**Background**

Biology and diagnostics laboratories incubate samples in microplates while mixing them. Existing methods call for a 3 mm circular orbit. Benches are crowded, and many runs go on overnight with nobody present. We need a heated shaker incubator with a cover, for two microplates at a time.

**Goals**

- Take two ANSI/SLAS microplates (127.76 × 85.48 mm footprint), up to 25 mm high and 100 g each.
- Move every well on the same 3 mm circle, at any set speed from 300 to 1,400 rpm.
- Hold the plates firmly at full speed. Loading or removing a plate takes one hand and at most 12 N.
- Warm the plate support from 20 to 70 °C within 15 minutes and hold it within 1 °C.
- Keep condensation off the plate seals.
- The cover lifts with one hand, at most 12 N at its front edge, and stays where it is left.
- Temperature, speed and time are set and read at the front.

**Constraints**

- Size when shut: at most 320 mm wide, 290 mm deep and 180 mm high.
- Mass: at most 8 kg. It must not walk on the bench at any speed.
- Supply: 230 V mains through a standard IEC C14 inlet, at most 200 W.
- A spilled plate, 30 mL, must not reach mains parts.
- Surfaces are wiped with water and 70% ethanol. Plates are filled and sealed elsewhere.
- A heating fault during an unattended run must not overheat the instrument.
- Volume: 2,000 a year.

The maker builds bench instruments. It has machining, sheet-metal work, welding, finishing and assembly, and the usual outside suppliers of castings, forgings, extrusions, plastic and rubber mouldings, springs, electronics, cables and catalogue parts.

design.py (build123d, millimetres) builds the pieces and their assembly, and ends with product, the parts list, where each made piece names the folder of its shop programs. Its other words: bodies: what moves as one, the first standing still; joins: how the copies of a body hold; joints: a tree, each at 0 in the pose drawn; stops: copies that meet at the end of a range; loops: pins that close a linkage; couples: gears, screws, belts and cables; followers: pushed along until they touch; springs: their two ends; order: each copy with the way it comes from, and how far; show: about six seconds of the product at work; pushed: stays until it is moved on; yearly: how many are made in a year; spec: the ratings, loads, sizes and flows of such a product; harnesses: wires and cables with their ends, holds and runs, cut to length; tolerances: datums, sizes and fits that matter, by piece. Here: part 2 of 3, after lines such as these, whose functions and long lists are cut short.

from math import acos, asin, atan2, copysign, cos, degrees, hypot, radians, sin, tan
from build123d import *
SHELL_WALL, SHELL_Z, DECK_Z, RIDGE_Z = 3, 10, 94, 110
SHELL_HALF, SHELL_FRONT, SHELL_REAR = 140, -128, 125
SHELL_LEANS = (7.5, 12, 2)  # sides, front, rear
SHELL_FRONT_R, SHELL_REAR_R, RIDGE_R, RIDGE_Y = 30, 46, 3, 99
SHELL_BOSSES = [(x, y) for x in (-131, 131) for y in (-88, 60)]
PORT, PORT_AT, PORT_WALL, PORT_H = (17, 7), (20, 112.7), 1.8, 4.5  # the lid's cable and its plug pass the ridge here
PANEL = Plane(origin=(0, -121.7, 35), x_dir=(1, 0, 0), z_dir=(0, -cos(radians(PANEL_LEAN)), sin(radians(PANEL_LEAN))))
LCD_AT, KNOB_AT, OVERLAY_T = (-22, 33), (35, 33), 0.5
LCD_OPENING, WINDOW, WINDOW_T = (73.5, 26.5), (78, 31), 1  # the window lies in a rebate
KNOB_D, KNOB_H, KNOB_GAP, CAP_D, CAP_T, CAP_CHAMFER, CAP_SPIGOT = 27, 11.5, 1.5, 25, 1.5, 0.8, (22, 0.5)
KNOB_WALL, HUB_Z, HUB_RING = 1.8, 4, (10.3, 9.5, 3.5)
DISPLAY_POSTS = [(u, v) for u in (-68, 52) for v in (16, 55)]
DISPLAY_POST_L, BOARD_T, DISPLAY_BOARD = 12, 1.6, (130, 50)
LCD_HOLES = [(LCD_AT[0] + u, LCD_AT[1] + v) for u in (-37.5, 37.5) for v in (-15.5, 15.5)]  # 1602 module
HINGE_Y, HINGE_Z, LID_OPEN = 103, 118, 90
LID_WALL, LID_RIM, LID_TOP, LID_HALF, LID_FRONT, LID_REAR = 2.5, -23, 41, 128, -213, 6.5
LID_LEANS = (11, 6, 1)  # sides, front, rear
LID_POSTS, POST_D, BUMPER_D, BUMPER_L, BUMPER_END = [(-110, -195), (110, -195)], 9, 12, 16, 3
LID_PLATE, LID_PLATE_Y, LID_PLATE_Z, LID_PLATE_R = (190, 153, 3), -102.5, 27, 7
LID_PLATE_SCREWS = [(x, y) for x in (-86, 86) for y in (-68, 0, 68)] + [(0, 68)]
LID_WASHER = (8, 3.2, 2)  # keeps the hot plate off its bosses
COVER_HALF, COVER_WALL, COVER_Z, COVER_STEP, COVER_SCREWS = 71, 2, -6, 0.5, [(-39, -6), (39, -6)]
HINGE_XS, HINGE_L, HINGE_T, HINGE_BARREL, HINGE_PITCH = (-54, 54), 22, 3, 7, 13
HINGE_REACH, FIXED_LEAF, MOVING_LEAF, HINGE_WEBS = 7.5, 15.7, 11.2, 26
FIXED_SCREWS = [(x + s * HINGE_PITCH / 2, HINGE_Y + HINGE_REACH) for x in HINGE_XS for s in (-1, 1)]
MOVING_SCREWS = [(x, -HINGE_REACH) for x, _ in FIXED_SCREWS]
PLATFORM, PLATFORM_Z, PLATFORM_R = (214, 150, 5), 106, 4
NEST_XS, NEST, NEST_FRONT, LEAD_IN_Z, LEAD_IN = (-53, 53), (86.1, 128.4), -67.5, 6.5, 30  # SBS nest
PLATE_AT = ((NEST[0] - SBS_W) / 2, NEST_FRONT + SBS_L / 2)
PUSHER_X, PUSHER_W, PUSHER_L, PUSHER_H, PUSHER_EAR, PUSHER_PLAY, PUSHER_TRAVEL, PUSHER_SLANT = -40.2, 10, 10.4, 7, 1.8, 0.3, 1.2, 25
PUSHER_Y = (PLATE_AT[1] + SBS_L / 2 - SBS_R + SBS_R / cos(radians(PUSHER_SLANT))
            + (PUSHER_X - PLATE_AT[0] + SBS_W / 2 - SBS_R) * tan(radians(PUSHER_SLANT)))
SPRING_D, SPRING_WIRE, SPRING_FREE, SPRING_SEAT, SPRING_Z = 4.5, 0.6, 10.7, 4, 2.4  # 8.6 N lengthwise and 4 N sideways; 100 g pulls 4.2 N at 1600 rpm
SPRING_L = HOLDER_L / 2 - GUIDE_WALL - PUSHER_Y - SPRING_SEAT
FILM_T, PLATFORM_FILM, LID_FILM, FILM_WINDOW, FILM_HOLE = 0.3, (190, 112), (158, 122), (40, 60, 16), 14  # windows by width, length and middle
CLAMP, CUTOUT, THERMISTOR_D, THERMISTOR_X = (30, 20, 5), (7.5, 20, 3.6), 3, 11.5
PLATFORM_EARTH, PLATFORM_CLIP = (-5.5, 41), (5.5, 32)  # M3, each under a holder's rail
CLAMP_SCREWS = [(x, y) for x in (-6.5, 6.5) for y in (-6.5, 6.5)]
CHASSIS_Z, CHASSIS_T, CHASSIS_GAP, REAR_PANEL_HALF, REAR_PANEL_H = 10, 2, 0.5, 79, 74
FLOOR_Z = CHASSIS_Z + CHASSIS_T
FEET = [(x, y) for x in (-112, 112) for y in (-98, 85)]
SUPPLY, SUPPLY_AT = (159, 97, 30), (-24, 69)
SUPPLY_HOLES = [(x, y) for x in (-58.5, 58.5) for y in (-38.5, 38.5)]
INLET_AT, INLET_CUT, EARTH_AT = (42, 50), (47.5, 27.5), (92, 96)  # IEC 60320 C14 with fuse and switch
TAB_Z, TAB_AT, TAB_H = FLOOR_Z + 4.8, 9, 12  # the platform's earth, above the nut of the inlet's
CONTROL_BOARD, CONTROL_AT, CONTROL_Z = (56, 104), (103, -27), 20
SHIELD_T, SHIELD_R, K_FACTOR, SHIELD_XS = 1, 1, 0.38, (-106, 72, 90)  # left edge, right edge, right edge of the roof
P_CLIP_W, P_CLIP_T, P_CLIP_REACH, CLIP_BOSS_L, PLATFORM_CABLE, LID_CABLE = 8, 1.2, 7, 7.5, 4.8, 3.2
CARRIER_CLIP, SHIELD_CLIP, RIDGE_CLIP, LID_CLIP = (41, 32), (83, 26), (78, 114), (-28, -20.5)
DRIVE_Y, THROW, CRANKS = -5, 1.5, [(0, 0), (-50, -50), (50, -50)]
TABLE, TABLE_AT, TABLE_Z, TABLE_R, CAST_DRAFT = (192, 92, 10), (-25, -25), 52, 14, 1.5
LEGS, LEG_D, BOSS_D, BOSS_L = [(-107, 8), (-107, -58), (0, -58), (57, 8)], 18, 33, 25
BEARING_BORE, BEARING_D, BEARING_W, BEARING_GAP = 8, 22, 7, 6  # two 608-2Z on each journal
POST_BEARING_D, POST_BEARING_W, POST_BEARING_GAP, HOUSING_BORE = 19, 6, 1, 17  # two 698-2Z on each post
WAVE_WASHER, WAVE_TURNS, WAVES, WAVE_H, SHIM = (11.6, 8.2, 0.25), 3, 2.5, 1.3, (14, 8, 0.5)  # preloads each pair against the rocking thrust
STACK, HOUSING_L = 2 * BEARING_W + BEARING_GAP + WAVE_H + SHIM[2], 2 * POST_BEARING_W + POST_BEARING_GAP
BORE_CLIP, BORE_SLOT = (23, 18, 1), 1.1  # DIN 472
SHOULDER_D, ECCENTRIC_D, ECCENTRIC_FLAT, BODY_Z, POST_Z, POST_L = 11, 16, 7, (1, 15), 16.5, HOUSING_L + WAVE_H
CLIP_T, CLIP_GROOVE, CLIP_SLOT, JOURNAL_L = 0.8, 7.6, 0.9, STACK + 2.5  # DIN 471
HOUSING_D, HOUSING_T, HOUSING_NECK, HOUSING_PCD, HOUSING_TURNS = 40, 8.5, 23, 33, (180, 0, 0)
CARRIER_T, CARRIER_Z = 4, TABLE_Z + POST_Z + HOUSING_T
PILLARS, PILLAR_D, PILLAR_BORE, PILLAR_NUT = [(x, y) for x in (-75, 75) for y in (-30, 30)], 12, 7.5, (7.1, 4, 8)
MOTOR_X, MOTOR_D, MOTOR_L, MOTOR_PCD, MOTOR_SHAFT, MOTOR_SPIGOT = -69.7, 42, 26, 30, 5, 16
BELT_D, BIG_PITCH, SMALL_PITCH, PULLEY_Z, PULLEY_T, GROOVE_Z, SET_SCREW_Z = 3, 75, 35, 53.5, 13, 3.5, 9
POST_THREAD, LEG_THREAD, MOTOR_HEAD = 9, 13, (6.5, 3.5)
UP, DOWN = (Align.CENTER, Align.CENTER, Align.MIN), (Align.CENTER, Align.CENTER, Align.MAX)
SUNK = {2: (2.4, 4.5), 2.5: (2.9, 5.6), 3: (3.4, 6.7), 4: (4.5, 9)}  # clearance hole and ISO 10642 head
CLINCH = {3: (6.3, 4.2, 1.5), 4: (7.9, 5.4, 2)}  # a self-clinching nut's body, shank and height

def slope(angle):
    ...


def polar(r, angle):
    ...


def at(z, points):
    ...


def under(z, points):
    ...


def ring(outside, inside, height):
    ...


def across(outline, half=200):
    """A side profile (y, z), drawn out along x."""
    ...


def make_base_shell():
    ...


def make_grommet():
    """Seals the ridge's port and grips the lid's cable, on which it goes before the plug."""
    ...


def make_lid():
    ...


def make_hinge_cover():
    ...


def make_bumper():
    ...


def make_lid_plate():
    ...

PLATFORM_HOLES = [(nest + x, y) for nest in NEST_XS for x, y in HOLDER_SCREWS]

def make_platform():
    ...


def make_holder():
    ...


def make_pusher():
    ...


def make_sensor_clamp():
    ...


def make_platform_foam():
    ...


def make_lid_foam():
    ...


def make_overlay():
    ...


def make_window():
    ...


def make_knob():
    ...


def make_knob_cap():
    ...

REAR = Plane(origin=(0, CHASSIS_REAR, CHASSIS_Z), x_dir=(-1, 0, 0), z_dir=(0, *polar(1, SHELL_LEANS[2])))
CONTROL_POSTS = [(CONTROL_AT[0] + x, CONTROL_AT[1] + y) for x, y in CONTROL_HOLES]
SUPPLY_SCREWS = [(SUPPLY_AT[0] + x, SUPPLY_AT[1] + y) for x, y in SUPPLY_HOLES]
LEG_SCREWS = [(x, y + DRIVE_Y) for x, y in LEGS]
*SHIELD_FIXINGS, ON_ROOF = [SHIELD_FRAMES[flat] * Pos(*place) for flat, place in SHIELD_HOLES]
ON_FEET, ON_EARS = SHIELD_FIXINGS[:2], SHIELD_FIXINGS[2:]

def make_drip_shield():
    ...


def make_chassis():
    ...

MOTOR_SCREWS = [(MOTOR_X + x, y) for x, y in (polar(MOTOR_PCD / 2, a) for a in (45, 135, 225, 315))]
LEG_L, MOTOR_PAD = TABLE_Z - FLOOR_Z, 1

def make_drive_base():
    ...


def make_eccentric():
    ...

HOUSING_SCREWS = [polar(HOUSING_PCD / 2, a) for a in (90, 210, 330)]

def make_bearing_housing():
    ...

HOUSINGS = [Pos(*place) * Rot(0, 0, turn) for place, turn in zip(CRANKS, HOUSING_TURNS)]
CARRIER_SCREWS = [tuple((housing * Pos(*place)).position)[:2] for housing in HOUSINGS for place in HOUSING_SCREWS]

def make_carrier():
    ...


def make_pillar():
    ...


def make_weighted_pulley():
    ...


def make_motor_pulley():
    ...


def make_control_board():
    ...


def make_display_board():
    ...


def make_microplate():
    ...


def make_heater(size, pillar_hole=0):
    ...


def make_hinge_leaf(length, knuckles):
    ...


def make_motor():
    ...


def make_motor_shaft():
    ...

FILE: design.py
def make_belt():
    a = degrees(asin((BIG_PITCH - SMALL_PITCH) / 2 / -MOTOR_X))
    big, small = Vector(polar(BIG_PITCH / 2, 90 + a)), Vector(polar(SMALL_PITCH / 2, 90 + a)) + (MOTOR_X, 0)
    with BuildPart() as belt:
        with BuildLine() as middle:
            Line(small, big)
            ThreePointArc(big, (BIG_PITCH / 2, 0), (big.X, -big.Y))
            Line((big.X, -big.Y), (small.X, -small.Y))
            ThreePointArc((small.X, -small.Y), (MOTOR_X - SMALL_PITCH / 2, 0), small)
        with BuildSketch(Plane(origin=small, z_dir=big - small)):
            Circle(BELT_D / 2)
        sweep(path=middle.wire())
    return belt.part


def make_circlip(outside, inside, thickness, gap):
    with BuildPart() as clip:
        add(ring(outside, inside, thickness))
        Box(gap, outside, thickness, align=(Align.CENTER, Align.MAX, Align.MIN), mode=Mode.SUBTRACT)
    return clip.part


def make_bearing(d, width):
    """The inner ring, and the outer ring with balls and shields."""
    section = (d - BEARING_BORE) / 3
    with BuildPart() as outer:
        add(ring(d, d - section, width))
        with Locations((0, 0, 0.3)):
            add(ring(d, BEARING_BORE + section + 0.1, width - 0.6))
    return ring(BEARING_BORE + section, BEARING_BORE, width), outer.part


def make_wave_washer():
    """Flat wire, coiled crest to crest, at its fitted height."""
    t, lead = WAVE_WASHER[2], WAVE_H / WAVE_TURNS
    heights = {a: lead * a / 360 - t / 2 - 0.4 * (lead - t) * cos(radians(WAVES * a)) for a in range(0, 360 * WAVE_TURNS + 1, 12)}
    rims = [Edge.make_spline([(*polar(d / 2, a), min(max(z, 0), WAVE_H - t)) for a, z in heights.items()]) for d in WAVE_WASHER[:2]]
    with BuildPart() as washer:
        extrude(Face.make_surface_from_curves(*rims), amount=t, dir=(0, 0, 1))
    return washer.part


TERMINALS = [(SUPPLY[0] / 2 - 8.5, 9.5 * k - 40.75) for k in range(7)]  # +V, +V, -V, -V, earth, N, L


def make_supply():
    with BuildPart() as supply:
        with Locations((-8.5, 0)):
            Box(SUPPLY[0] - 17, *SUPPLY[1:], align=UP)
        Box(*SUPPLY[:2], 1.5, align=UP)
        with Locations(TERMINALS[3]):
            Box(17, 68, 17, align=UP)
            with GridLocations(0, 9.5, 1, 8):
                Box(17, 1.5, 25, align=UP)
        with Locations(at(17, TERMINALS)):
            Cylinder(3.3, 2.5, align=UP)
        with Locations((-8.5, 0, SUPPLY[2])), GridLocations(12, 0, 10, 1):
            Box(4, 76, 2, mode=Mode.SUBTRACT)
        with Locations(under(0, SUPPLY_HOLES)):
            Hole(1.5, 3)
    return supply.part


INLET_X, SWITCH_X, INLET_DEPTH, POLE_XS = 13.5, -14, 24, (3.5, -3.5)
INLET_PINS = [(INLET_X + 2, -7), (INLET_X + 2, 7), (INLET_X - 2, 0)]
INLET_TABS = INLET_PINS + [(SWITCH_X + x, y) for y in (4, -4) for x in POLE_XS]  # N, fused L, earth; the switch's N and L in, then out

# The inlet's switch: in each pole a sprung plunger climbs a contact blade and tips it over its knife edge
ROCKER_Z, ROCKER_TILT, ROCKER_HEEL, ROCKER_WELL, ROCKER_PIVOT, SWITCH_PLAY = 2, 9, (8.2, 3), (13, 19.2), (1.2, 14.6), 0.1
STEM_W, STEM_L, PLUNGER_D, PLUNGER_L = 4.4, 12, 2.4, 6.5
CLICK_SPRING_D, CLICK_SPRING_WIRE, CLICK_SPRING_FREE, CLICK_SPRING_L = 2.3, 0.3, 8, 6.4
BLADE_W, BLADE_L, BLADE_T, BLADE_TILT, BLADE_NOTCH, CRADLE_H = 4, 17, 0.5, 14, 1.2, 4
KNIFE_DEPTH, KNIFE_T, KNIFE_H, POLE_W, CONTACT_D, CONTACT_T, CONTACT_Y = 14, 0.8, 1.4, 5, 2, 0.4, 7.3
CLIMB = radians(ROCKER_TILT + BLADE_TILT)
CRADLE_L = STEM_W * cos(CLIMB) + 2 * (STEM_L * sin(CLIMB) - KNIFE_DEPTH * sin(radians(BLADE_TILT)))  # the stem forces a stuck blade over
PLUNGER_DEPTH = (KNIFE_DEPTH * cos(radians(BLADE_TILT)) - BLADE_T - PLUNGER_D / 2) / cos(CLIMB) + PLUNGER_D / 2 - PLUNGER_L


def pole_room():
    """One pole's chamber, about its knife edge."""
    with BuildPart() as room:
        with Locations((0, 0, -KNIFE_H)):
            Box(POLE_W, ROCKER_WELL[1], KNIFE_H + KNIFE_DEPTH, align=UP)
        add(across([(-KNIFE_T / 2, -KNIFE_H), (KNIFE_T / 2, -KNIFE_H), (0, 0)]), mode=Mode.SUBTRACT)
        with GridLocations(POLE_W, 0, 2, 1):  # ears stand in the blade's notches
            Box(POLE_W - BLADE_W + BLADE_NOTCH - 2 * SWITCH_PLAY, KNIFE_T, 2 * KNIFE_H, mode=Mode.SUBTRACT)
        for side, rivet in ((-1, CONTACT_T), (1, 0)):  # the fixed contact, and a rest for the blade's tail
            with BuildSketch(Rot(-side * BLADE_TILT, 0, 0) * Pos(0, side * CONTACT_Y, CRADLE_H - BLADE_T - rivet)):
                Circle(CONTACT_D / 2)
            extrude(amount=CRADLE_H + KNIFE_H, dir=(0, 0, -1), mode=Mode.SUBTRACT)
    return room.part


def make_inlet():
    with BuildPart() as inlet:
        with BuildSketch():
            RectangleRounded(51.5, 31, 2)
        extrude(amount=3)
        with BuildSketch():
            RectangleRounded(INLET_CUT[0] - 0.4, INLET_CUT[1] - 0.4, 2.3)
        extrude(amount=-INLET_DEPTH)
        with BuildSketch(Plane.XY.offset(3)):  # C14 mouth
            with Locations((INLET_X, 0)):
                Polygon((8.3, -12.3), (8.3, 12.3), (-3.3, 12.3), (-8.3, 7.3), (-8.3, -7.3), (-3.3, -12.3), align=None)
        extrude(amount=-16.5, mode=Mode.SUBTRACT)
        for place, length in zip(at(-13.5, INLET_PINS), (12, 12, 15)):  # earth makes first
            with Locations(place):
                Box(4, 2, length, align=UP)
        with Locations(at(-INLET_DEPTH, INLET_TABS)):
            Box(4.8, 0.8, 8, align=DOWN)
        with Locations((SWITCH_X, 0, ROCKER_Z)):
            Cylinder((ROCKER_PIVOT[0] + SWITCH_PLAY) / 2, ROCKER_PIVOT[1] + 2 * SWITCH_PLAY, rotation=(0, 90, 0), mode=Mode.SUBTRACT)
            with Locations((0, 0, -Vector(ROCKER_HEEL).rotate(Axis.Z, ROCKER_TILT).Y)):  # the rocker's heels stop on the well's floor
                Box(*ROCKER_WELL, INLET_DEPTH, align=UP, mode=Mode.SUBTRACT)
        with Locations(*[(SWITCH_X + x, 0, ROCKER_Z - KNIFE_DEPTH) for x in POLE_XS]):
            add(pole_room(), mode=Mode.SUBTRACT)
        with BuildSketch(Plane.XY.offset(3)):  # fuse drawer
            Rectangle(8, 24)
            Rectangle(7, 23, mode=Mode.SUBTRACT)
        extrude(amount=-1.5, mode=Mode.SUBTRACT)
        for s in (-1, 1):  # snaps
            add(across([(s * 13.25, -CHASSIS_T - 0.1), (s * 14.75, -CHASSIS_T - 0.1), (s * 13.25, -CHASSIS_T - 7)][::s], 4))
    return inlet.part


def make_rocker():
    heel, depth = ROCKER_HEEL
    with BuildPart() as rocker:
        add(across([(-heel, -depth), (heel, -depth), (8.8, 3.2), (0, 1.8), (-8.8, 3.2)], 6.3))
        Cylinder(ROCKER_PIVOT[0] / 2, ROCKER_PIVOT[1], rotation=(0, 90, 0))
        with Locations(*[(x, 0) for x in POLE_XS]):  # each stem holds a spring and its plunger
            Box(STEM_W, STEM_W, STEM_L, align=DOWN)
            with Locations((0, 0, CLICK_SPRING_L - PLUNGER_DEPTH)):
                Cylinder((PLUNGER_D + SWITCH_PLAY) / 2, STEM_L, align=DOWN, mode=Mode.SUBTRACT)
    return rocker.part


def make_rocker_plunger():
    with BuildPart() as plunger:
        Cylinder(PLUNGER_D / 2, PLUNGER_L - PLUNGER_D / 2, align=DOWN)
        with Locations((0, 0, PLUNGER_D / 2 - PLUNGER_L)):
            Sphere(PLUNGER_D / 2)
    return plunger.part


def make_contact_blade():
    with BuildPart() as blade:
        Box(BLADE_W, CRADLE_L + 2 * BLADE_T, CRADLE_H, align=UP)
        with Locations((0, 0, CRADLE_H)):
            Box(BLADE_W, BLADE_L, BLADE_T, align=DOWN)
            Box(BLADE_W, CRADLE_L, CRADLE_H - BLADE_T, align=DOWN, mode=Mode.SUBTRACT)
        with Locations((0, -CONTACT_Y, CRADLE_H - BLADE_T)):
            Cylinder(CONTACT_D / 2, CONTACT_T, align=DOWN)
        with GridLocations(BLADE_W, 0, 2, 1):
            Box(BLADE_NOTCH, BLADE_NOTCH, BLADE_T, align=UP, mode=Mode.SUBTRACT)
    return blade.part


def make_lcd():
    with BuildPart() as lcd:
        Box(80, 36, BOARD_T, align=UP)
        Box(71.3, 24.3, BOARD_T + 7.6, align=UP)
        with GridLocations(75, 31, 2, 2):
            Hole(1.25)
        with Locations((-13, 15.5)):
            Box(40.6, 2.5, 3, align=DOWN)  # pin header
    return lcd.part


def make_encoder():
    with BuildPart() as body:
        Box(12, 13.2, 6.5, align=UP)
        Cylinder(3.5, 13.5, align=UP)
        with Locations((0, 0, 13.5)):
            Hole(2.55, 10)
    return body.part


def make_encoder_shaft():
    with BuildPart() as shaft:
        with Locations((0, 0, 4.1)):
            Cylinder(2.5, 10, align=UP)
        with Locations((0, 0, 14.05)):
            Cylinder(3, 12.45, align=UP)
        with Locations((0, 1.5, 16.5)):
            Box(6, 3, 10, align=(Align.CENTER, Align.MIN, Align.MIN), mode=Mode.SUBTRACT)
    return shaft.part


def make_tie_mount():
    with BuildPart() as mount:
        Box(13, 13, 1.2, align=UP)
        Box(7, 4, 3.5, align=UP)
        with Locations((0, 0, 1.2)):
            Box(3, 4, 1.3, align=UP, mode=Mode.SUBTRACT)
    return mount.part


def make_p_clip(cable):
    """Its screw is on the z axis, and the cable runs along x."""
    with BuildPart() as clip:
        with BuildSketch(Plane.YZ):
            with Locations((-P_CLIP_W / 2, 0)):
                Rectangle(P_CLIP_REACH + P_CLIP_W / 2 - 1, P_CLIP_T, align=Align.MIN)
            with Locations((P_CLIP_REACH, cable / 2 + P_CLIP_T)):
                Circle(cable / 2 + P_CLIP_T)
                Circle(cable / 2, mode=Mode.SUBTRACT)
        extrude(amount=P_CLIP_W / 2, both=True)
        fillet(clip.edges().filter_by(Axis.Z).group_by(Axis.Y)[0], 3)
        Hole(1.6)
    return clip.part


def make_earth_tab():
    with BuildPart() as tab:
        add(ring(8, 4.3, 0.8))
        with Locations((3, 0)):
            Box(TAB_AT - 3, 4.8, 0.8, align=(Align.MIN, Align.CENTER, Align.MIN))
        with Locations((TAB_AT, 0)):
            Box(0.8, 4.8, TAB_H, align=UP)
    return tab.part


def make_foot():
    with BuildPart() as foot:
        Cone(8.5, 10, CHASSIS_Z, align=DOWN)
        with Locations(under(-CHASSIS_Z, [(0, 0)])):
            CounterBoreHole(2.15, 4.5, 7.2)
    return foot.part


def make_screw(d, length, head_d, head_h):
    with BuildPart() as screw:
        Cylinder(head_d / 2, head_h, align=UP)
        fillet(screw.edges().group_by(Axis.Z)[-1], head_h / 4)
        Cylinder(d / 2, length, align=DOWN)
    return screw.part


def make_sunk_screw(d, length):
    with BuildPart() as screw:
        Cone(d / 2, SUNK[d][1] / 2, (SUNK[d][1] - d) / 2, align=DOWN)
        Cylinder(d / 2, length, align=DOWN)
        with BuildSketch():
            RegularPolygon(d / 3, 6, major_radius=False)
        extrude(amount=-d / 2, mode=Mode.SUBTRACT)
    return screw.part


def make_hexagon(flats, bore, height):
    with BuildPart() as nut:
        with BuildSketch():
            RegularPolygon(flats / 2, 6, major_radius=False)
            Circle(bore / 2, mode=Mode.SUBTRACT)
        extrude(amount=height)
    return nut.part


def make_clinch_nut(d):
    body, shank, height = CLINCH[d]
    with BuildPart() as nut:
        Cylinder(body / 2, height, align=UP)
        Cylinder(shank / 2, 0.9, align=DOWN)
        Hole(d / 2)
    return nut.part


def make_insert(d, length):
    return Part() + Pos(0, 0, -length) * ring(d + 1, d, length)


def lid_stop():
    """The angle at which the lid's rear wall lies on the ridge's rounded rear edge."""
    z = RIDGE_Z - RIDGE_R
    y = SHELL_REAR - (z - SHELL_Z) * slope(SHELL_LEANS[2]) - RIDGE_R - HINGE_Y
    wall = LID_REAR + LID_RIM * slope(LID_LEANS[2])
    return round(LID_LEANS[2] - degrees(atan2(z - HINGE_Z, y)) + degrees(acos((wall + RIDGE_R) / hypot(y, z - HINGE_Z))), 1)


# Frames of the sub-assemblies
FLIP = Rot(0, 180, 0)
DRIVE = Pos(0, DRIVE_Y, 0)
ORBIT = DRIVE * Pos(0, -THROW, 0)
HINGE = Pos(0, HINGE_Y, HINGE_Z)
LID = HINGE * Rot(-LID_OPEN, 0, 0)
PLATFORM_BACK = ORBIT * Pos(0, 0, PLATFORM_Z - PLATFORM[2]) * FLIP
LID_BACK = LID * Pos(0, LID_PLATE_Y, LID_PLATE_Z + LID_PLATE[2])
BACKS = (PLATFORM_BACK, LID_BACK)
PLATFORM_BOND = PLATFORM_BACK * Pos(-PLATFORM_EARTH[0], PLATFORM_EARTH[1])
NESTS = [ORBIT * Pos(x, 0, PLATFORM_Z) for x in NEST_XS]
FRONT = PANEL.location
DISPLAY = FRONT * Pos(0, 0, -SHELL_WALL - DISPLAY_POST_L)  # the display board's top
CONTROL = Pos(*CONTROL_AT, CONTROL_Z)
INLET = REAR.location * Pos(-INLET_AT[0], INLET_AT[1])
SWITCH = INLET * Pos(SWITCH_X, 0, ROCKER_Z)
ROCKER = SWITCH * Rot(ROCKER_TILT, 0, 0)  # off
PLUNGERS = [ROCKER * Pos(x, 0, -PLUNGER_DEPTH) for x in POLE_XS]
BLADES = [SWITCH * Pos(x, 0, -KNIFE_DEPTH) * Rot(-BLADE_TILT, 0, 0) for x in POLE_XS]
MOTOR = DRIVE * Pos(MOTOR_X, 0, TABLE_Z - TABLE[2])
SHAFTS = [DRIVE * Pos(x, y, TABLE_Z) * Rot(0, 0, -90) for x, y in CRANKS]
POSTS = [shaft * Pos(THROW, 0, POST_Z) for shaft in SHAFTS]
BEARINGS = [shaft * Pos(0, 0, -z) for z in (2 * BEARING_W + BEARING_GAP, BEARING_W) for shaft in SHAFTS]
POST_BEARINGS = [post * Pos(0, 0, z) for z in (0, HOUSING_L - POST_BEARING_W) for post in POSTS]
BIG_PULLEY = DRIVE * Pos(0, 0, PULLEY_Z) * Rot(0, 0, -90)
SMALL_PULLEY = DRIVE * Pos(MOTOR_X, 0, PULLEY_Z) * Rot(0, 0, 180)
HINGE_SCREWS = at(HINGE_Z - HINGE_BARREL / 2 + HINGE_T, FIXED_SCREWS) + [LID * p for p in under(HINGE_BARREL / 2 - HINGE_T, MOVING_SCREWS)]
MOUNTS = at(FLOOR_Z, [(-45, -80), (45, -80)])  # ties for the motor's leads
CARRIER_TOP = ORBIT * Pos(0, 0, CARRIER_Z + CARRIER_T)
PLATFORM_CLIPS = [PLATFORM_BACK * Pos(-PLATFORM_CLIP[0], PLATFORM_CLIP[1]) * Rot(0, 0, 90), CARRIER_TOP * Pos(*CARRIER_CLIP) * Rot(0, 0, -90), ON_ROOF * Pos(0, 0, SHIELD_T)]
LID_CLIPS = [LID * Pos(*LID_CLIP, LID_TOP - LID_WALL - CLIP_BOSS_L) * FLIP, *under(RIDGE_Z - SHELL_WALL - CLIP_BOSS_L, [RIDGE_CLIP])]
SHIELD_NUTS = [p * Pos(0, 0, SHIELD_T) for p in ON_FEET] + [p * FLIP for p in (*ON_EARS, ON_ROOF)]
GROMMET = Pos(*PORT_AT, RIDGE_Z + PORT_H)
SPRINGS = [nest * Location((PUSHER_X, PUSHER_Y + SPRING_SEAT, SPRING_Z), (-90, 0, 0)) for nest in NESTS]
PLATE_SCREWS = [LID_BACK * p for p in under(-LID_PLATE[2], LID_PLATE_SCREWS)]

if __name__ == "__main__":
    (inner, outer), (post_inner, post_outer) = make_bearing(BEARING_D, BEARING_W), make_bearing(POST_BEARING_D, POST_BEARING_W)
    pan3, pan4, sunk3 = make_screw(3, 6, 5.6, 2.4), make_screw(4, 8, 8, 3.1), make_sunk_screw(3, 8)
    eccentric, holder, pusher, microplate = make_eccentric(), make_holder(), make_pusher(), make_microplate()
    assembly = Compound(children=[
        Location() * make_chassis(),  # Chassis-1
        *[p * make_clinch_nut(4) for p in at(FLOOR_Z, FEET)],  # Clinch nut
        *[p * make_foot() for p in at(CHASSIS_Z, FEET)],  # Foot
        *[p * pan4 for p in under(CHASSIS_Z - 2.8, FEET) + under(CHASSIS_Z, SHELL_BOSSES)],  # Bottom screw
        *[p * ring(4.2, 3, CONTROL_Z - CHASSIS_Z) for p in at(CHASSIS_Z, CONTROL_POSTS)],  # Clinch standoff
        Pos(*EARTH_AT, CHASSIS_Z) * Cylinder(2, 15, align=UP),  # Earth stud-1
        *[Pos(*EARTH_AT, z) * ring(8, 4.3, 0.8) for z in (FLOOR_Z, TAB_Z + 0.8)],  # Earth washer
        *[Pos(*EARTH_AT, z + 1.6) * make_hexagon(7, 4, 3.2) for z in (FLOOR_Z, TAB_Z)],  # Earth nut
        Pos(*EARTH_AT, TAB_Z) * make_earth_tab(),  # Earth tab-1
        Pos(*SUPPLY_AT, FLOOR_Z) * make_supply(),  # Power supply-1
        *[p * make_screw(3, 4, 5.6, 2.4) for p in under(CHASSIS_Z, SUPPLY_SCREWS)],  # Supply screw
        INLET * make_inlet(),  # Mains inlet-1
        ROCKER * make_rocker(),  # Mains rocker-1
        *[p * ring(CLICK_SPRING_D, CLICK_SPRING_D - 2 * CLICK_SPRING_WIRE, CLICK_SPRING_L) for p in PLUNGERS],  # Rocker spring
        *[p * make_rocker_plunger() for p in PLUNGERS],  # Rocker plunger
        *[p * make_contact_blade() for p in BLADES],  # Contact blade
        CONTROL * make_control_board(),  # Control board-1
        *[p * pan3 for p in at(CONTROL_Z + BOARD_T, CONTROL_POSTS) + [DISPLAY * q for q in under(-BOARD_T, DISPLAY_POSTS)]],  # Board screw
        Location() * make_drip_shield(),  # Drip shield-1
        *[p * make_clinch_nut(3) for p in SHIELD_NUTS],  # Shield nut
        *[p * Pos(0, 0, -SHIELD_T - CHASSIS_T) * FLIP * pan3 for p in SHIELD_NUTS[:4]],  # Shield screw
        DRIVE * Pos(0, 0, TABLE_Z) * make_drive_base(),  # Drive base-1
        *[p * make_screw(5, 12, 9.5, 3.7) for p in under(CHASSIS_Z, LEG_SCREWS)],  # Leg screw
        *[p * inner for p in BEARINGS],  # Bearing inner ring
        *[p * outer for p in BEARINGS],  # Bearing outer ring
        *[p * post_inner for p in POST_BEARINGS],  # Post bearing inner ring
        *[p * post_outer for p in POST_BEARINGS],  # Post bearing outer ring
        *[p * eccentric for p in SHAFTS],  # Eccentric
        *[p * Pos(0, 0, z) * make_wave_washer() for places, z in ((SHAFTS, SHIM[2] - STACK), (POSTS, HOUSING_L)) for p in places],  # Wave washer
        *[p * Pos(0, 0, -STACK) * ring(*SHIM) for p in SHAFTS],  # Shim ring
        *[p * Pos(0, 0, -STACK - CLIP_T) * make_circlip(11, CLIP_GROOVE, CLIP_T, 1.8) for p in SHAFTS],  # Circlip
        *[p * Pos(0, 0, -BEARING_W - z) * make_circlip(*BORE_CLIP, 6) for z in (BORE_CLIP[2], BEARING_GAP) for p in SHAFTS],  # Bore circlip
        *[p * Pos(0, 0, POST_L) * ring(12, 4.3, 1) for p in POSTS],  # Post washer
        *[p * Pos(0, 0, POST_L + 1) * make_screw(4, 8, 7.6, 2.2) for p in POSTS],  # Post screw
        MOTOR * make_motor(),  # Motor-1
        MOTOR * Rot(0, 0, 180) * make_motor_shaft(),  # Motor shaft-1
        *[DRIVE * p * make_screw(3, 10, 5.5, 3) for p in at(TABLE_Z - MOTOR_HEAD[1], MOTOR_SCREWS)],  # Motor screw
        BIG_PULLEY * make_weighted_pulley(),  # Weighted pulley-1
        SMALL_PULLEY * make_motor_pulley(),  # Motor pulley-1
        *[p * Location((flat + 6, 0, SET_SCREW_Z), (0, 90, 0)) * Cylinder(2, 6, align=DOWN) for p, flat in ((BIG_PULLEY, ECCENTRIC_FLAT), (SMALL_PULLEY, 2))],  # Set screw
        DRIVE * Pos(0, 0, PULLEY_Z + GROOVE_Z) * make_belt(),  # Belt-1
        *[ORBIT * Pos(0, 0, CARRIER_Z - HOUSING_T) * p * make_bearing_housing() for p in HOUSINGS],  # Bearing housing
        ORBIT * Pos(0, 0, CARRIER_Z) * make_carrier(),  # Carrier-1
        *[ORBIT * p * make_screw(3, 10, 5.6, 2.4) for p in at(CARRIER_Z + CARRIER_T, CARRIER_SCREWS)],  # Housing screw
        *[ORBIT * p * make_pillar() for p in at(CARRIER_Z + CARRIER_T, PILLARS)],  # Pillar
        *[ORBIT * p * ring(*PILLAR_NUT) for p in at(CARRIER_Z, PILLARS)],  # Pillar standoff
        ORBIT * Pos(*CARRIER_CLIP, CARRIER_Z) * FLIP * make_clinch_nut(3),  # Carrier nut-1
        ORBIT * Pos(0, 0, PLATFORM_Z) * make_platform(),  # Platform-1
        *[ORBIT * p * make_sunk_screw(4, 30) for p in at(PLATFORM_Z, PILLARS)],  # Platform screw
        PLATFORM_BACK * make_heater(PLATFORM_FILM, FILM_HOLE),  # Platform heater-1
        PLATFORM_BACK * Pos(0, 0, FILM_T) * make_platform_foam(),  # Platform foam-1
        PLATFORM_BOND * ring(6, 3.2, 0.4),  # Platform earth washer-1
        PLATFORM_BOND * Pos(0, 0, 1.2) * pan3,  # Platform earth screw-1
        *[p * make_p_clip(PLATFORM_CABLE) for p in PLATFORM_CLIPS],  # Platform cable clip
        *[p * Pos(0, 0, P_CLIP_T) * pan3 for p in PLATFORM_CLIPS[::2]],  # Clip screw
        PLATFORM_CLIPS[1] * Pos(0, 0, P_CLIP_T) * make_screw(3, 8, 5.6, 2.4),  # Carrier clip screw-1
        *[p * make_sensor_clamp() for p in BACKS],  # Sensor clamp
        *[p * Box(*CUTOUT, align=UP) for p in BACKS],  # Thermal cut-out
        *[p * Location((THERMISTOR_X, 0, THERMISTOR_D / 2), (90, 0, 0)) * Cylinder(THERMISTOR_D / 2, CLAMP[1]) for p in BACKS],  # Thermistor
        *[PLATFORM_BACK * p * make_sunk_screw(2, 10) for p in under(-PLATFORM[2], CLAMP_SCREWS)],  # Platform sensor screw
        *[LID_BACK * p * make_sunk_screw(2, 8) for p in under(-LID_PLATE[2], CLAMP_SCREWS)],  # Lid sensor screw
        *[p * holder for p in NESTS],  # Plate holder
        *[PLATFORM_BACK * p * make_screw(2.9, 11, 5.5, 2.4) for p in at(0, PLATFORM_HOLES)],  # Holder screw
        *[p * Pos(PUSHER_X, PUSHER_Y, 0) * pusher for p in NESTS],  # Pusher
        *[p * ring(SPRING_D, SPRING_D - 2 * SPRING_WIRE, SPRING_L) for p in SPRINGS],  # Clamp spring
        *[p * Pos(*PLATE_AT) * microplate for p in NESTS],  # Microplate
        Location() * make_base_shell(),  # Base shell-1
        *[p * make_tie_mount() for p in MOUNTS],  # Tie mount
        *[p * make_insert(4, 8) for p in under(FLOOR_Z, SHELL_BOSSES)],  # Shell insert
        *[p * Pos(0, 0, -grip) * make_insert(3, 5) for screws, grip in ((HINGE_SCREWS, HINGE_T), (PLATE_SCREWS, LID_PLATE[2] + LID_WASHER[2])) for p in screws],  # Insert
        *[FRONT * p * sunk3 for p in at(0, DISPLAY_POSTS)],  # Panel screw
        *[DISPLAY * p * make_hexagon(5.5, 3, DISPLAY_POST_L) for p in at(0, DISPLAY_POSTS)],  # Display standoff
        DISPLAY * Pos(0, 0, -BOARD_T) * make_display_board(),  # Display board-1
        DISPLAY * Pos(*LCD_AT, 3) * make_lcd(),  # LCD-1
        *[DISPLAY * p * ring(4, 2.2, 3) for p in at(0, LCD_HOLES)],  # LCD spacer
        *[DISPLAY * p * make_screw(2, 10, 4, 1.6) for p in at(3 + BOARD_T, LCD_HOLES)],  # LCD screw
        *[DISPLAY * p * make_hexagon(4, 2, 1.6) for p in under(-BOARD_T, LCD_HOLES)],  # LCD nut
        DISPLAY * Pos(*KNOB_AT) * make_encoder(),  # Encoder-1
        DISPLAY * Pos(*KNOB_AT) * make_encoder_shaft(),  # Encoder shaft-1
        FRONT * Pos(*LCD_AT, -WINDOW_T) * make_window(),  # Window-1
        FRONT * make_overlay(),  # Overlay-1
        FRONT * Pos(*KNOB_AT, KNOB_GAP) * make_knob(),  # Knob-1
        FRONT * Pos(*KNOB_AT, KNOB_GAP + HUB_Z + 0.3) * make_circlip(*HUB_RING, 1),  # Knob ring-1
        FRONT * Pos(*KNOB_AT, KNOB_GAP + KNOB_H) * make_knob_cap(),  # Knob cap-1
        *[HINGE * Pos(x, 0, 0) * make_hinge_leaf(FIXED_LEAF, [(-8, 6), (8, 6)]) for x in HINGE_XS],  # Hinge fixed leaf
        *[LID * Pos(x, 0, 0) * Rot(180, 0, 0) * make_hinge_leaf(MOVING_LEAF, [(0, 9.8)]) for x in HINGE_XS],  # Hinge moving leaf
        *[p * sunk3 for p in HINGE_SCREWS],  # Hinge screw
        LID * make_lid(),  # Lid-1
        *[LID * p * make_bumper() for p in at(LID_RIM - 1, LID_POSTS)],  # Bumper
        LID_BACK * Pos(0, 0, -LID_PLATE[2]) * make_lid_plate(),  # Lid plate-1
        *[LID_BACK * p * ring(*LID_WASHER) for p in at(0, LID_PLATE_SCREWS)],  # Insulating washer
        *[p * make_sunk_screw(3, 10) for p in PLATE_SCREWS],  # Lid plate screw
        LID_BACK * make_heater(LID_FILM),  # Lid heater-1
        LID_BACK * Pos(0, 0, FILM_T) * make_lid_foam(),  # Lid foam-1
        GROMMET * make_grommet(),  # Grommet-1
        *[p * make_p_clip(LID_CABLE) for p in LID_CLIPS],  # Lid cable clip
        *[p * Pos(0, 0, P_CLIP_T) * make_screw(2.9, 8, 5.5, 2.4) for p in LID_CLIPS],  # Lid clip screw
        LID * make_hinge_cover(),  # Hinge cover-1
        *[LID * p * make_insert(2.5, 5) for p in under(COVER_Z + COVER_WALL, COVER_SCREWS)],  # Cover insert
        *[LID * p * make_sunk_screw(2.5, 6) for p in under(COVER_Z, COVER_SCREWS)],  # Cover screw
    ])


def copies(name, *numbers):
    """Names of copies: one number counts from 1, two give the first and the last."""
    return [f"{name}-{k}" for k in range(*((1, numbers[0] + 1) if len(numbers) == 1 else (numbers[0], numbers[1] + 1)))]


def point(frame, *place):
    return [round(v, 2) for v in (frame * Pos(*place)).position]


def way(frame, *direction):
    return [round(v, 4) for v in (frame * Pos(*direction)).position - frame.position]


def made(folder, material, finish, **more):
    return {"folder": folder, "material": material, "finish": finish, **more}


def unit(name, material, finish, grams, **more):
    return {"bought": name, "material": material, "finish": finish, "grams": grams, **more}


def tapped(d, pitch, places, z0, z1):
    return [{"male": False, "d": d, "pitch": pitch, "from": [x, y, z0], "to": [x, y, z1]} for x, y in places]


def put(names, direction=None, travel=30):
    return {"put": [names] if isinstance(names, str) else names, **({"from": direction, "travel": travel} if direction else {})}


WHITE, BLACK, SHELL_PLASTIC = "#e4e4ec plastic", "black anodised", "PC-ABS V0"
MOTOR_NAME = "brushless DC motor 42 x 26 with driver, PWM input and tacho, 24 V 15 W, 4000 rpm"

INLET_NAME = ("mains inlet module IEC C14 with two-pole rocker switch 3 N and fuse T2A 5 x 20, 250 V 10 A, snap-in for 2 mm; "
              f"its plunger springs: wire {CLICK_SPRING_WIRE}, free length {CLICK_SPRING_FREE}, 1 N/mm")
ENCODER_NAME = "rotary encoder EC11 with push switch 5 N, 20 detents of 0.01 N m, D shaft 6 x 20"
HINGE_NAME = "torque hinge 22 x 27, 0.5 N m, for M3"
PIECES = {
    "Base shell": made("base_shell", SHELL_PLASTIC, WHITE),
    "Lid": made("lid", "PC V0", WHITE),  # stays stiff to 120 C, above the cut-out
    "Hinge cover": made("hinge_cover", SHELL_PLASTIC, WHITE),
    "Bumper": made("bumper", "silicone", "#f2f2f2 plastic"),
    "Grommet": made("grommet", "silicone", "#f2f2f2 plastic"),
    "Lid plate": made("lid_plate", "aluminium 6061-T6", BLACK),  # not earthed: it carries only 24 V, outside the base
    "Platform": made("platform", "aluminium 6061-T6", BLACK),
    "Plate holder": made("holder", "PA6-GF30", "white plastic"),
    "Pusher": made("pusher", "PBT-GF30", "white plastic"),
    "Clamp spring": made("clamp_spring", "stainless steel 304", "stainless steel"),
    "Sensor clamp": made("sensor_clamp", "aluminium 6063-T6", "aluminium"),
    "Platform foam": made("platform_foam", "foam", "dark grey"),  # both pads are self-adhesive silicone sponge
    "Lid foam": made("lid_foam", "foam", "dark grey"),
    "Overlay": made("overlay", "PET", "#0c0c0c plastic"),
    "Window": made("window", "PC", "clear"),
    "Knob": made("knob", "ABS", "black plastic"),
    "Knob cap": made("knob_cap", "aluminium 6061-T6", "aluminium"),
    "Chassis": made("chassis", "galvanised steel DX51D", "zinc steel"),
    "Drip shield": made("drip_shield", "galvanised steel DX51D", "zinc steel"),
    "Drive base": made("drive_base", "cast iron", "dark grey paint"),
    "Eccentric": made("eccentric", "steel C45", "steel"),
    "Bearing housing": made("bearing_housing", "aluminium 6061-T6", "aluminium"),
    "Carrier": made("carrier", "aluminium 6061-T6", "aluminium"),
    "Pillar": made("pillar", "phenolic laminate", "brown plastic"),
    "Weighted pulley": made("weighted_pulley", "free-cutting steel 11SMnPb30", "zinc steel"),
    "Motor pulley": made("motor_pulley", "aluminium 6061-T6", "aluminium"),
    "Control board": made("control_board", "FR4", "green"),  # its controller still needs firmware
    "Display board": made("display_board", "FR4", "green"),
    "Microplate": unit("microplate 96 wells, ANSI/SLAS, 20 high", "PP", "#e6e8f0 plastic", 60),
    "Power supply": unit("enclosed power supply 24 V 150 W, 6.5 A, 159 x 97 x 30", "aluminium", "aluminium", 480, threads=tapped(3, 0.5, SUPPLY_HOLES, 0, 2)),  # no screw may enter deeper
    "Mains inlet": unit(INLET_NAME, "pa6", "black plastic", 27),
    "Mains rocker": unit(INLET_NAME, "pc", "red plastic", 1.5),
    "Rocker plunger": unit(INLET_NAME, "pa6", "white plastic", 0.03),  # its nose is greased
    "Contact blade": unit(INLET_NAME, "brass", "silver", 0.4),
    "Rocker spring": unit(INLET_NAME, "spring steel", "bright steel", 0.04),
    "Motor": unit(MOTOR_NAME, "aluminium and copper", "aluminium", 140, threads=tapped(3, 0.5, [(x - MOTOR_X, y) for x, y in MOTOR_SCREWS], 0, -5)),
    "Motor shaft": unit(MOTOR_NAME, "steel", "steel", 6),
    "Belt": unit("endless round belt 3 x 300, stretched 6 %", "rubber PU", "green", 2.5),
    "Platform heater": unit("polyimide film heater 24 V 72 W, self-adhesive", "polyimide", "#c8791e plastic", 10),
    "Lid heater": unit("polyimide film heater 24 V 40 W, self-adhesive", "polyimide", "#c8791e plastic", 9),
    "Thermal cut-out": unit("bimetal thermal cut-out 100 C, opens when hot, self-holding until switched off, 5 A, insulated case, with leads", "PBT", "white plastic", 2),
    "Thermistor": unit("NTC thermistor temperature sensor 10k, probe 3 x 20, with leads", "stainless steel", "stainless steel", 1),
    "LCD": unit("LCD display 1602, white on black, 80 x 36, with pin header, 5 V 0.15 W", "glass and epoxy board", "#101014 plastic", 33),
    "Encoder": unit(ENCODER_NAME, "zinc steel", "zinc steel", 4.5),
    "Encoder shaft": unit(ENCODER_NAME, "aluminium", "aluminium", 1.4),
    "Hinge fixed leaf": unit(HINGE_NAME, "stainless steel", "stainless steel", 11),
    "Hinge moving leaf": unit(HINGE_NAME, "stainless steel", "stainless steel", 6),
    "Foot": unit("rubber foot 20 x 10 with moulded-in steel washer, screw hole M4, 9 kg", "rubber", "black rubber", 3.4),
    "Tie mount": unit("self-adhesive cable tie mount 13 x 13", "pa6", "white plastic", 0.3),
    "Platform cable clip": unit("P-clip for cable 4.8, stainless band 8 wide with silicone liner, hole M3", "stainless steel", "stainless steel", 1.4),
    "Lid cable clip": unit("P-clip for cable 3.2, stainless band 8 wide with silicone liner, hole M3", "stainless steel", "stainless steel", 1.2),
    "Insulating washer": unit("insulating washer 3.2 x 8 x 2", "phenolic laminate", "brown plastic", 0.12),
    "Wave washer": unit("wave spring washer 8.2 x 11.6 x 0.25, three turns crest to crest, free height 2.7, for 8 mm shaft, 37 N at 1.3", "spring steel", "bright steel", 0.3, flexible=True),
    "Shim ring": unit("shim ring 8 x 14 x 0.5, steel, DIN 988", "steel", "steel", 0.4),
    "Knob ring": unit("knob spring clip, split compression ring for a 9.5 hub", "spring steel", "blackened steel", 0.3, flexible=True),
    "Earth tab": unit("earth tab 4.8 x 0.8, bent up, eye M4", "brass", "brass", 0.6),
    "Platform earth washer": unit("toothed lock washer DIN 6797 A M3", "zinc steel", "zinc steel", 0.06),
    "Circlip": unit("shaft circlip DIN 471 8 x 0.8, groove 7.6 x 0.9", "spring steel", "blackened steel", 0.24, flexible=True),
    "Bore circlip": unit("bore circlip DIN 472 22 x 1, groove 23 x 1.1", "spring steel", "blackened steel", 1.1, flexible=True),
    "Earth washer": unit("toothed lock washer DIN 6797 A M4", "zinc steel", "zinc steel", 0.15),
    "Post washer": unit("large washer ISO7093 M4, 12 x 1", "zinc steel", "zinc steel", 0.8),
    "Display standoff": unit("brass hexagon standoff M3 x 12, tapped through", "brass", "brass", 2.1, threads=tapped(3, 0.5, [(0, 0)], 0, DISPLAY_POST_L)),
    "LCD spacer": unit("round spacer M2 x 3, bore 2.2, outside 4, nylon", "pa6", "white plastic", 0.03),
    "Platform screw": {"bought": "ISO10642 M4x30", "finish": "stainless steel"},  # stainless leads little heat down the pillar
    **{name: {"bought": size} for name, size in {
        "Bearing inner ring": "BEARING 608", "Bearing outer ring": "BEARING 608", "Clinch nut": "CLINCH M4", "Clinch standoff": "STANDOFF M3x10",
        "Earth stud": "STUD M4x15", "Earth nut": "ISO4032 M4", "Bottom screw": "ISO7045 M4x8", "Supply screw": "ISO7045 M3x4", "Board screw": "ISO7045 M3x6",
        "Platform earth screw": "ISO7045 M3x6", "Shield nut": "CLINCH M3", "Shield screw": "ISO7045 M3x6", "Carrier nut": "CLINCH M3", "Clip screw": "ISO7045 M3x6",
        "Carrier clip screw": "ISO7045 M3x8", "Lid clip screw": "TAPPING 2.9x8", "Post bearing inner ring": "BEARING 698", "Post bearing outer ring": "BEARING 698",
        "Leg screw": "ISO7045 M5x12", "Post screw": "ISO7380 M4x8", "Motor screw": "ISO4762 M3x10", "Set screw": "ISO4026 M4x6", "Housing screw": "ISO7045 M3x10",
        "Pillar standoff": "STANDOFF M4x8", "Holder screw": "TAPPING 2.9x11", "Shell insert": "INSERT M4x8", "Insert": "INSERT M3x5", "Cover insert": "INSERT M2.5x5",
        "Panel screw": "ISO10642 M3x8", "Hinge screw": "ISO10642 M3x8", "LCD screw": "ISO7045 M2x10", "LCD nut": "ISO4032 M2"}.items()},
    **{name: {"bought": size, "finish": "blackened steel"} for name, size in {
        "Platform sensor screw": "ISO10642 M2x10", "Lid sensor screw": "ISO10642 M2x8",
        "Lid plate screw": "ISO10642 M3x10", "Cover screw": "ISO10642 M2.5x6"}.items()},
}
for name, threads in {
    "Sensor clamp": tapped(2, 0.4, CLAMP_SCREWS, 0, CLAMP[2]), "Drive base": tapped(5, 0.8, LEGS, -LEG_L, LEG_THREAD - LEG_L),
    "Platform": tapped(3, 0.5, [PLATFORM_EARTH, PLATFORM_CLIP], 0, -PLATFORM[2]),
    "Bearing housing": tapped(3, 0.5, HOUSING_SCREWS, 0, HOUSING_T), "Eccentric": tapped(4, 0.7, [(THROW, 0)], POST_Z + POST_L, POST_Z + POST_L - POST_THREAD)}.items():
    PIECES[name]["threads"] = threads

X, Y, Z, DOWNWARD = [1, 0, 0], [0, 1, 0], [0, 0, 1], [0, 0, -1]
OUT, IN, INTO_LID, OUT_OF_LID = way(FRONT, 0, 0, 1), way(FRONT, 0, 0, -1), way(LID, 0, 0, 1), way(LID, 0, 0, -1)
SIDES, POLES = ("left", "right"), ("neutral", "live")
CRANK_NAMES = ("crank", "left idler", "right idler")
BODIES = {
    "frame": ["Chassis-1"],
    "motor": ["Motor shaft-1", "Motor pulley-1", "Set screw-2"],
    **{name: [*[f"{piece}-{k}" for piece in ("Eccentric", "Shim ring", "Circlip", "Post washer", "Post screw")],
              *[f"{piece}-{n}" for piece in ("Bearing inner ring", "Post bearing inner ring", "Wave washer") for n in (k, k + 3)]] for k, name in enumerate(CRANK_NAMES, 1)},
    "platform": ["Carrier-1", "Platform-1", "Platform heater-1", "Platform foam-1", "Sensor clamp-1", "Thermal cut-out-1", "Thermistor-1", *copies("Post bearing outer ring", 6),
                 *copies("Bearing housing", 3), *copies("Housing screw", 9), *copies("Pillar", 4), *copies("Pillar standoff", 4), *copies("Platform screw", 4),
                 *copies("Platform sensor screw", 4), *copies("Plate holder", 2), *copies("Holder screw", 8), *copies("Clamp spring", 2),
                 "Platform earth washer-1", "Platform earth screw-1", *copies("Platform cable clip", 2), "Clip screw-1", "Carrier clip screw-1", "Carrier nut-1"],
    "lid": ["Lid-1", "Lid plate-1", "Lid heater-1", "Lid foam-1", "Sensor clamp-2", "Thermal cut-out-2", "Thermistor-2", "Hinge cover-1", *copies("Bumper", 2),
            *copies("Lid plate screw", 7), *copies("Lid sensor screw", 4), *copies("Insert", 5, 15), *copies("Cover insert", 2), *copies("Cover screw", 2),
            *copies("Hinge moving leaf", 2), *copies("Hinge screw", 5, 8), *copies("Insulating washer", 7), "Lid cable clip-1", "Lid clip screw-1"],
    "knob": ["Knob-1", "Knob cap-1", "Knob ring-1", "Encoder shaft-1"],
    "rocker": ["Mains rocker-1", *copies("Rocker spring", 2)],
    **{f"{pole} plunger": [f"Rocker plunger-{k}"] for k, pole in enumerate(POLES, 1)},
    **{f"{pole} blade": [f"Contact blade-{k}"] for k, pole in enumerate(POLES, 1)},
    **{f"{side} pusher": [f"Pusher-{k}"] for k, side in enumerate(SIDES, 1)},
    **{f"{side} plate": [f"Microplate-{k}"] for k, side in enumerate(SIDES, 1)},
}
BODIES["crank"] += ["Weighted pulley-1", "Set screw-1"]

# Screws that turn or are shaken hold by their threads; their "glue" is removable thread lock
THREAD_LOCKED = [*zip(copies("Post screw", 3), copies("Eccentric", 3)), *zip(copies("Set screw", 2), ["Weighted pulley-1", "Motor pulley-1"]),
                 *zip(copies("Housing screw", 9), sorted(3 * copies("Bearing housing", 3))), *zip(copies("Platform screw", 4), copies("Pillar standoff", 4)),
                 *zip(copies("Platform sensor screw", 4), 4 * ["Sensor clamp-1"]), *zip(copies("Motor screw", 4), 4 * ["Motor-1"]), *zip(copies("Leg screw", 4), 4 * ["Drive base-1"]),
                 *zip(copies("Supply screw", 4), 4 * ["Power supply-1"]), *zip(copies("Bottom screw", 4), copies("Clinch nut", 4)),
                 ("Clip screw-1", "Platform-1"), ("Carrier clip screw-1", "Carrier nut-1"), ("Clip screw-2", "Shield nut-5")]
JOINS = [
    *[[name, "Chassis-1", "press"] for name in [*copies("Clinch nut", 4), *copies("Clinch standoff", 4), "Earth stud-1"]],
    *[[name, "Drip shield-1", "press"] for name in copies("Shield nut", 5)],
    *[[name, "Carrier-1", "press"] for name in [*copies("Pillar standoff", 4), "Carrier nut-1"]],
    ["Mains inlet-1", "Chassis-1", "snap"], ["Grommet-1", "Base shell-1", "snap"],
    *[[name, "Drive base-1", "press"] for name in copies("Bearing outer ring", 6)],
    *[[f"Post bearing outer ring-{n}", f"Bearing housing-{k}", how] for k in (1, 2, 3) for n in (k, k + 3) for how in ("press", "glue")],  # retaining compound: warm aluminium grows away from the ring
    *[[f"Bearing inner ring-{k + 3}", f"Eccentric-{k}", "glue"] for k in (1, 2, 3)],  # retaining compound on the locating ring; the lower one slides under its wave washer
    *[[f"Circlip-{k}", f"Eccentric-{k}", "snap"] for k in (1, 2, 3)],
    *[[name, "Drive base-1", "snap"] for name in copies("Bore circlip", 6)],
    *[[name, "Base shell-1", "press"] for name in copies("Shell insert", 4) + copies("Insert", 4)],  # all inserts are knurled and pressed in hot
    *[[name, "Lid-1", "press"] for name in copies("Insert", 5, 15) + copies("Cover insert", 2) + copies("Bumper", 2)],  # the bumpers are stretched on
    *[[a, b, "glue"] for a, b in [("Platform heater-1", "Platform-1"), ("Platform foam-1", "Platform heater-1"), ("Lid heater-1", "Lid plate-1"), ("Lid foam-1", "Lid heater-1"),
                                  ("Overlay-1", "Base shell-1"), ("Window-1", "Overlay-1"), ("Knob cap-1", "Knob-1")]],
    *[[f"{name}-{k}", f"Sensor clamp-{k}", "glue"] for name in ("Thermal cut-out", "Thermistor") for k in (1, 2)],
    *[[name, "Chassis-1", "glue"] for name in copies("Tie mount", 2)],
    *[[screw, nut, "glue"] for screw, nut in THREAD_LOCKED],
    ["Knob ring-1", "Knob-1", "clamp"], ["Knob-1", "Encoder shaft-1", "press"], ["Encoder-1", "Display board-1", "solder"], ["LCD-1", "Display board-1", "solder"],
]

LID_STOP = lid_stop() - LID_OPEN
JOINTS = [
    {"name": "motor", "type": "hinge", "on": "frame", "moves": "motor", "at": point(MOTOR, 0, 0, 0), "axis": Z},
    *[{"name": name, "type": "hinge", "on": "frame", "moves": name, "at": point(shaft, 0, 0, 0), "axis": Z} for name, shaft in zip(CRANK_NAMES, SHAFTS)],
    {"name": "orbit", "type": "hinge", "on": "crank", "moves": "platform", "at": point(POSTS[0], 0, 0, 0), "axis": Z},
    {"name": "lid", "type": "hinge", "on": "frame", "moves": "lid", "at": point(HINGE, 0, 0, 0), "axis": [-1, 0, 0], "range": [-LID_OPEN, LID_STOP],
     "holds_by": ["Hinge fixed leaf-1", "Hinge moving leaf-1"]},  # both hinges hold alike
    {"name": "knob", "type": "turn-slide", "on": "frame", "moves": "knob", "at": point(FRONT, *KNOB_AT, 0), "axis": IN, "range": [0, 0.5], "holds_by": ["Encoder-1", "Encoder shaft-1"]},
    {"name": "switch", "type": "hinge", "on": "frame", "moves": "rocker", "at": point(SWITCH, 0, 0, 0), "axis": way(INLET, -1, 0, 0), "range": [0, 2 * ROCKER_TILT],
     "holds_by": ["Contact blade-1", "Rocker plunger-1"]},
    *[{"name": f"{pole} plunger", "type": "slide", "on": "rocker", "moves": f"{pole} plunger", "at": point(plunger, 0, 0, 0), "axis": way(ROCKER, *Z), "range": [0, 1]}
      for pole, plunger in zip(POLES, PLUNGERS)],
    *[{"name": f"{pole} blade", "type": "hinge", "on": "frame", "moves": f"{pole} blade", "at": point(blade, 0, 0, 0), "axis": way(INLET, *X), "range": [0, 2 * BLADE_TILT]}
      for pole, blade in zip(POLES, BLADES)],
    *[{"name": f"{side} pusher", "type": "slide", "on": "platform", "moves": f"{side} pusher", "at": point(nest, PUSHER_X, PUSHER_Y, SPRING_Z), "axis": Y,
       "range": [-PUSHER_TRAVEL, round(SPRING_L + SPRING_SEAT - PUSHER_L, 1)]} for side, nest in zip(SIDES, NESTS)],
    *[{"name": f"{side} plate", "type": "slide", "on": "platform", "moves": f"{side} plate", "at": point(nest, 0, 0, 0), "axis": Z, "range": [0, 14], "loose": True}
      for side, nest in zip(SIDES, NESTS)],
]


def bearings(name, *numbers):
    return [f"{name} {side} ring-{k}" for side in ("inner", "outer") for k in numbers]


ORDER = [
    {"group": "carrier", "steps": [put("Carrier-1"), put([*copies("Pillar standoff", 4), "Carrier nut-1"], DOWNWARD)]},
    {"group": "drive", "steps": [
        put("Drive base-1"), put(copies("Bore circlip", 3), Z), put(copies("Bore circlip", 4, 6), DOWNWARD),
        put(bearings("Bearing", 4, 5, 6), Z), put(copies("Eccentric", 3), Z), put(bearings("Bearing", 1, 2, 3), DOWNWARD),
        *[put(copies(name, 3), DOWNWARD) for name in ("Wave washer", "Shim ring", "Circlip")], put(["Motor-1", "Motor shaft-1"], DOWNWARD, 60), put(copies("Motor screw", 4), Z),
        put(["Weighted pulley-1", "Motor pulley-1"], Z), put("Set screw-1", [0, -1, 0], 40), put("Set screw-2", [-1, 0, 0]),
        {"put": ["Belt-1"], "in_place": "wound"},  # an endless belt, stretched over the rims
        *[step for k in (1, 2, 3) for step in (
            {"group": f"housing {k}", "steps": [put(f"Bearing housing-{k}"), put(bearings("Post bearing", k), DOWNWARD), put(bearings("Post bearing", k + 3), Z)]}, put(f"@housing {k}", Z))],
        put(copies("Wave washer", 4, 6), Z), put(copies("Post washer", 3), Z), put(copies("Post screw", 3), Z), put("@carrier", Z), put(copies("Housing screw", 9), Z)]},
    {"group": "shield", "steps": [put("Drip shield-1"), *[put(name, way(p, *Z), 8) for name, p in zip(copies("Shield nut", 5), SHIELD_NUTS)]]},
    {"group": "platform", "steps": [
        put("Platform-1"), put("Platform heater-1", DOWNWARD), put(["Thermal cut-out-1", "Thermistor-1"], DOWNWARD), put("Sensor clamp-1", DOWNWARD),
        put(copies("Platform sensor screw", 4), Z), put("Platform foam-1", DOWNWARD), put("Platform earth washer-1", DOWNWARD), put("Platform earth screw-1", DOWNWARD),
        put("Platform cable clip-1", DOWNWARD), put("Clip screw-1", DOWNWARD),
        *[step for k in (1, 2) for step in (
            {"group": f"holder {k}", "steps": [put(f"Plate holder-{k}"), put(f"Pusher-{k}", DOWNWARD), put(f"Clamp spring-{k}", DOWNWARD)]}, put(f"@holder {k}", Z))],
        put(copies("Holder screw", 8), DOWNWARD)]},
    {"group": "lid plate", "steps": [
        put("Lid plate-1"), put("Lid heater-1", INTO_LID), put(["Thermal cut-out-2", "Thermistor-2"], INTO_LID), put("Sensor clamp-2", INTO_LID),
        put(copies("Lid sensor screw", 4), OUT_OF_LID), put("Lid foam-1", INTO_LID)]},
    {"group": "lid", "steps": [
        put("Lid-1"), put(copies("Insert", 5, 15) + copies("Cover insert", 2) + copies("Bumper", 2), OUT_OF_LID, 70), put(copies("Insulating washer", 7), OUT_OF_LID, 70),
        put("@lid plate", OUT_OF_LID, 70), put([*copies("Lid plate screw", 7), "Lid cable clip-1"], OUT_OF_LID, 70), put("Lid clip screw-1", OUT_OF_LID, 70)]},
    {"group": "display", "steps": [
        put("Display board-1"), put(["Encoder-1", "Encoder shaft-1"], OUT), put(copies("LCD spacer", 4), OUT), put("LCD-1", OUT), put(copies("LCD screw", 4), OUT),
        put(copies("LCD nut", 4), IN), put(copies("Display standoff", 4), OUT), put(copies("Board screw", 5, 8), IN)]},
    {"group": "top", "steps": [
        put("Base shell-1"), put(copies("Shell insert", 4), DOWNWARD), put(copies("Insert", 4), Z),
        {"put": ["@display"], "path": [[30 * v for v in IN], [0, 0, -90]]}, put(copies("Panel screw", 4), OUT),
        {"group": "overlay", "steps": [put("Overlay-1"), put("Window-1", IN)]}, put("@overlay", OUT),
        {"group": "knob", "steps": [put("Knob-1"), put("Knob cap-1", OUT), put("Knob ring-1", IN)]}, put("@knob", OUT),
        put(copies("Hinge fixed leaf", 2) + copies("Hinge moving leaf", 2), Z), put(copies("Hinge screw", 4), Z),
        put("@lid", INTO_LID, 80), put(copies("Hinge screw", 5, 8), OUT_OF_LID), put("Grommet-1", Z), put("Lid cable clip-2", DOWNWARD, 100), put("Lid clip screw-2", DOWNWARD, 100),
        put("Hinge cover-1", OUT_OF_LID, 60), put(copies("Cover screw", 2), OUT_OF_LID)]},
    put("Chassis-1"), put(copies("Clinch nut", 4), Z), put([*copies("Clinch standoff", 4), "Earth stud-1"], DOWNWARD), put(copies("Foot", 4), DOWNWARD),
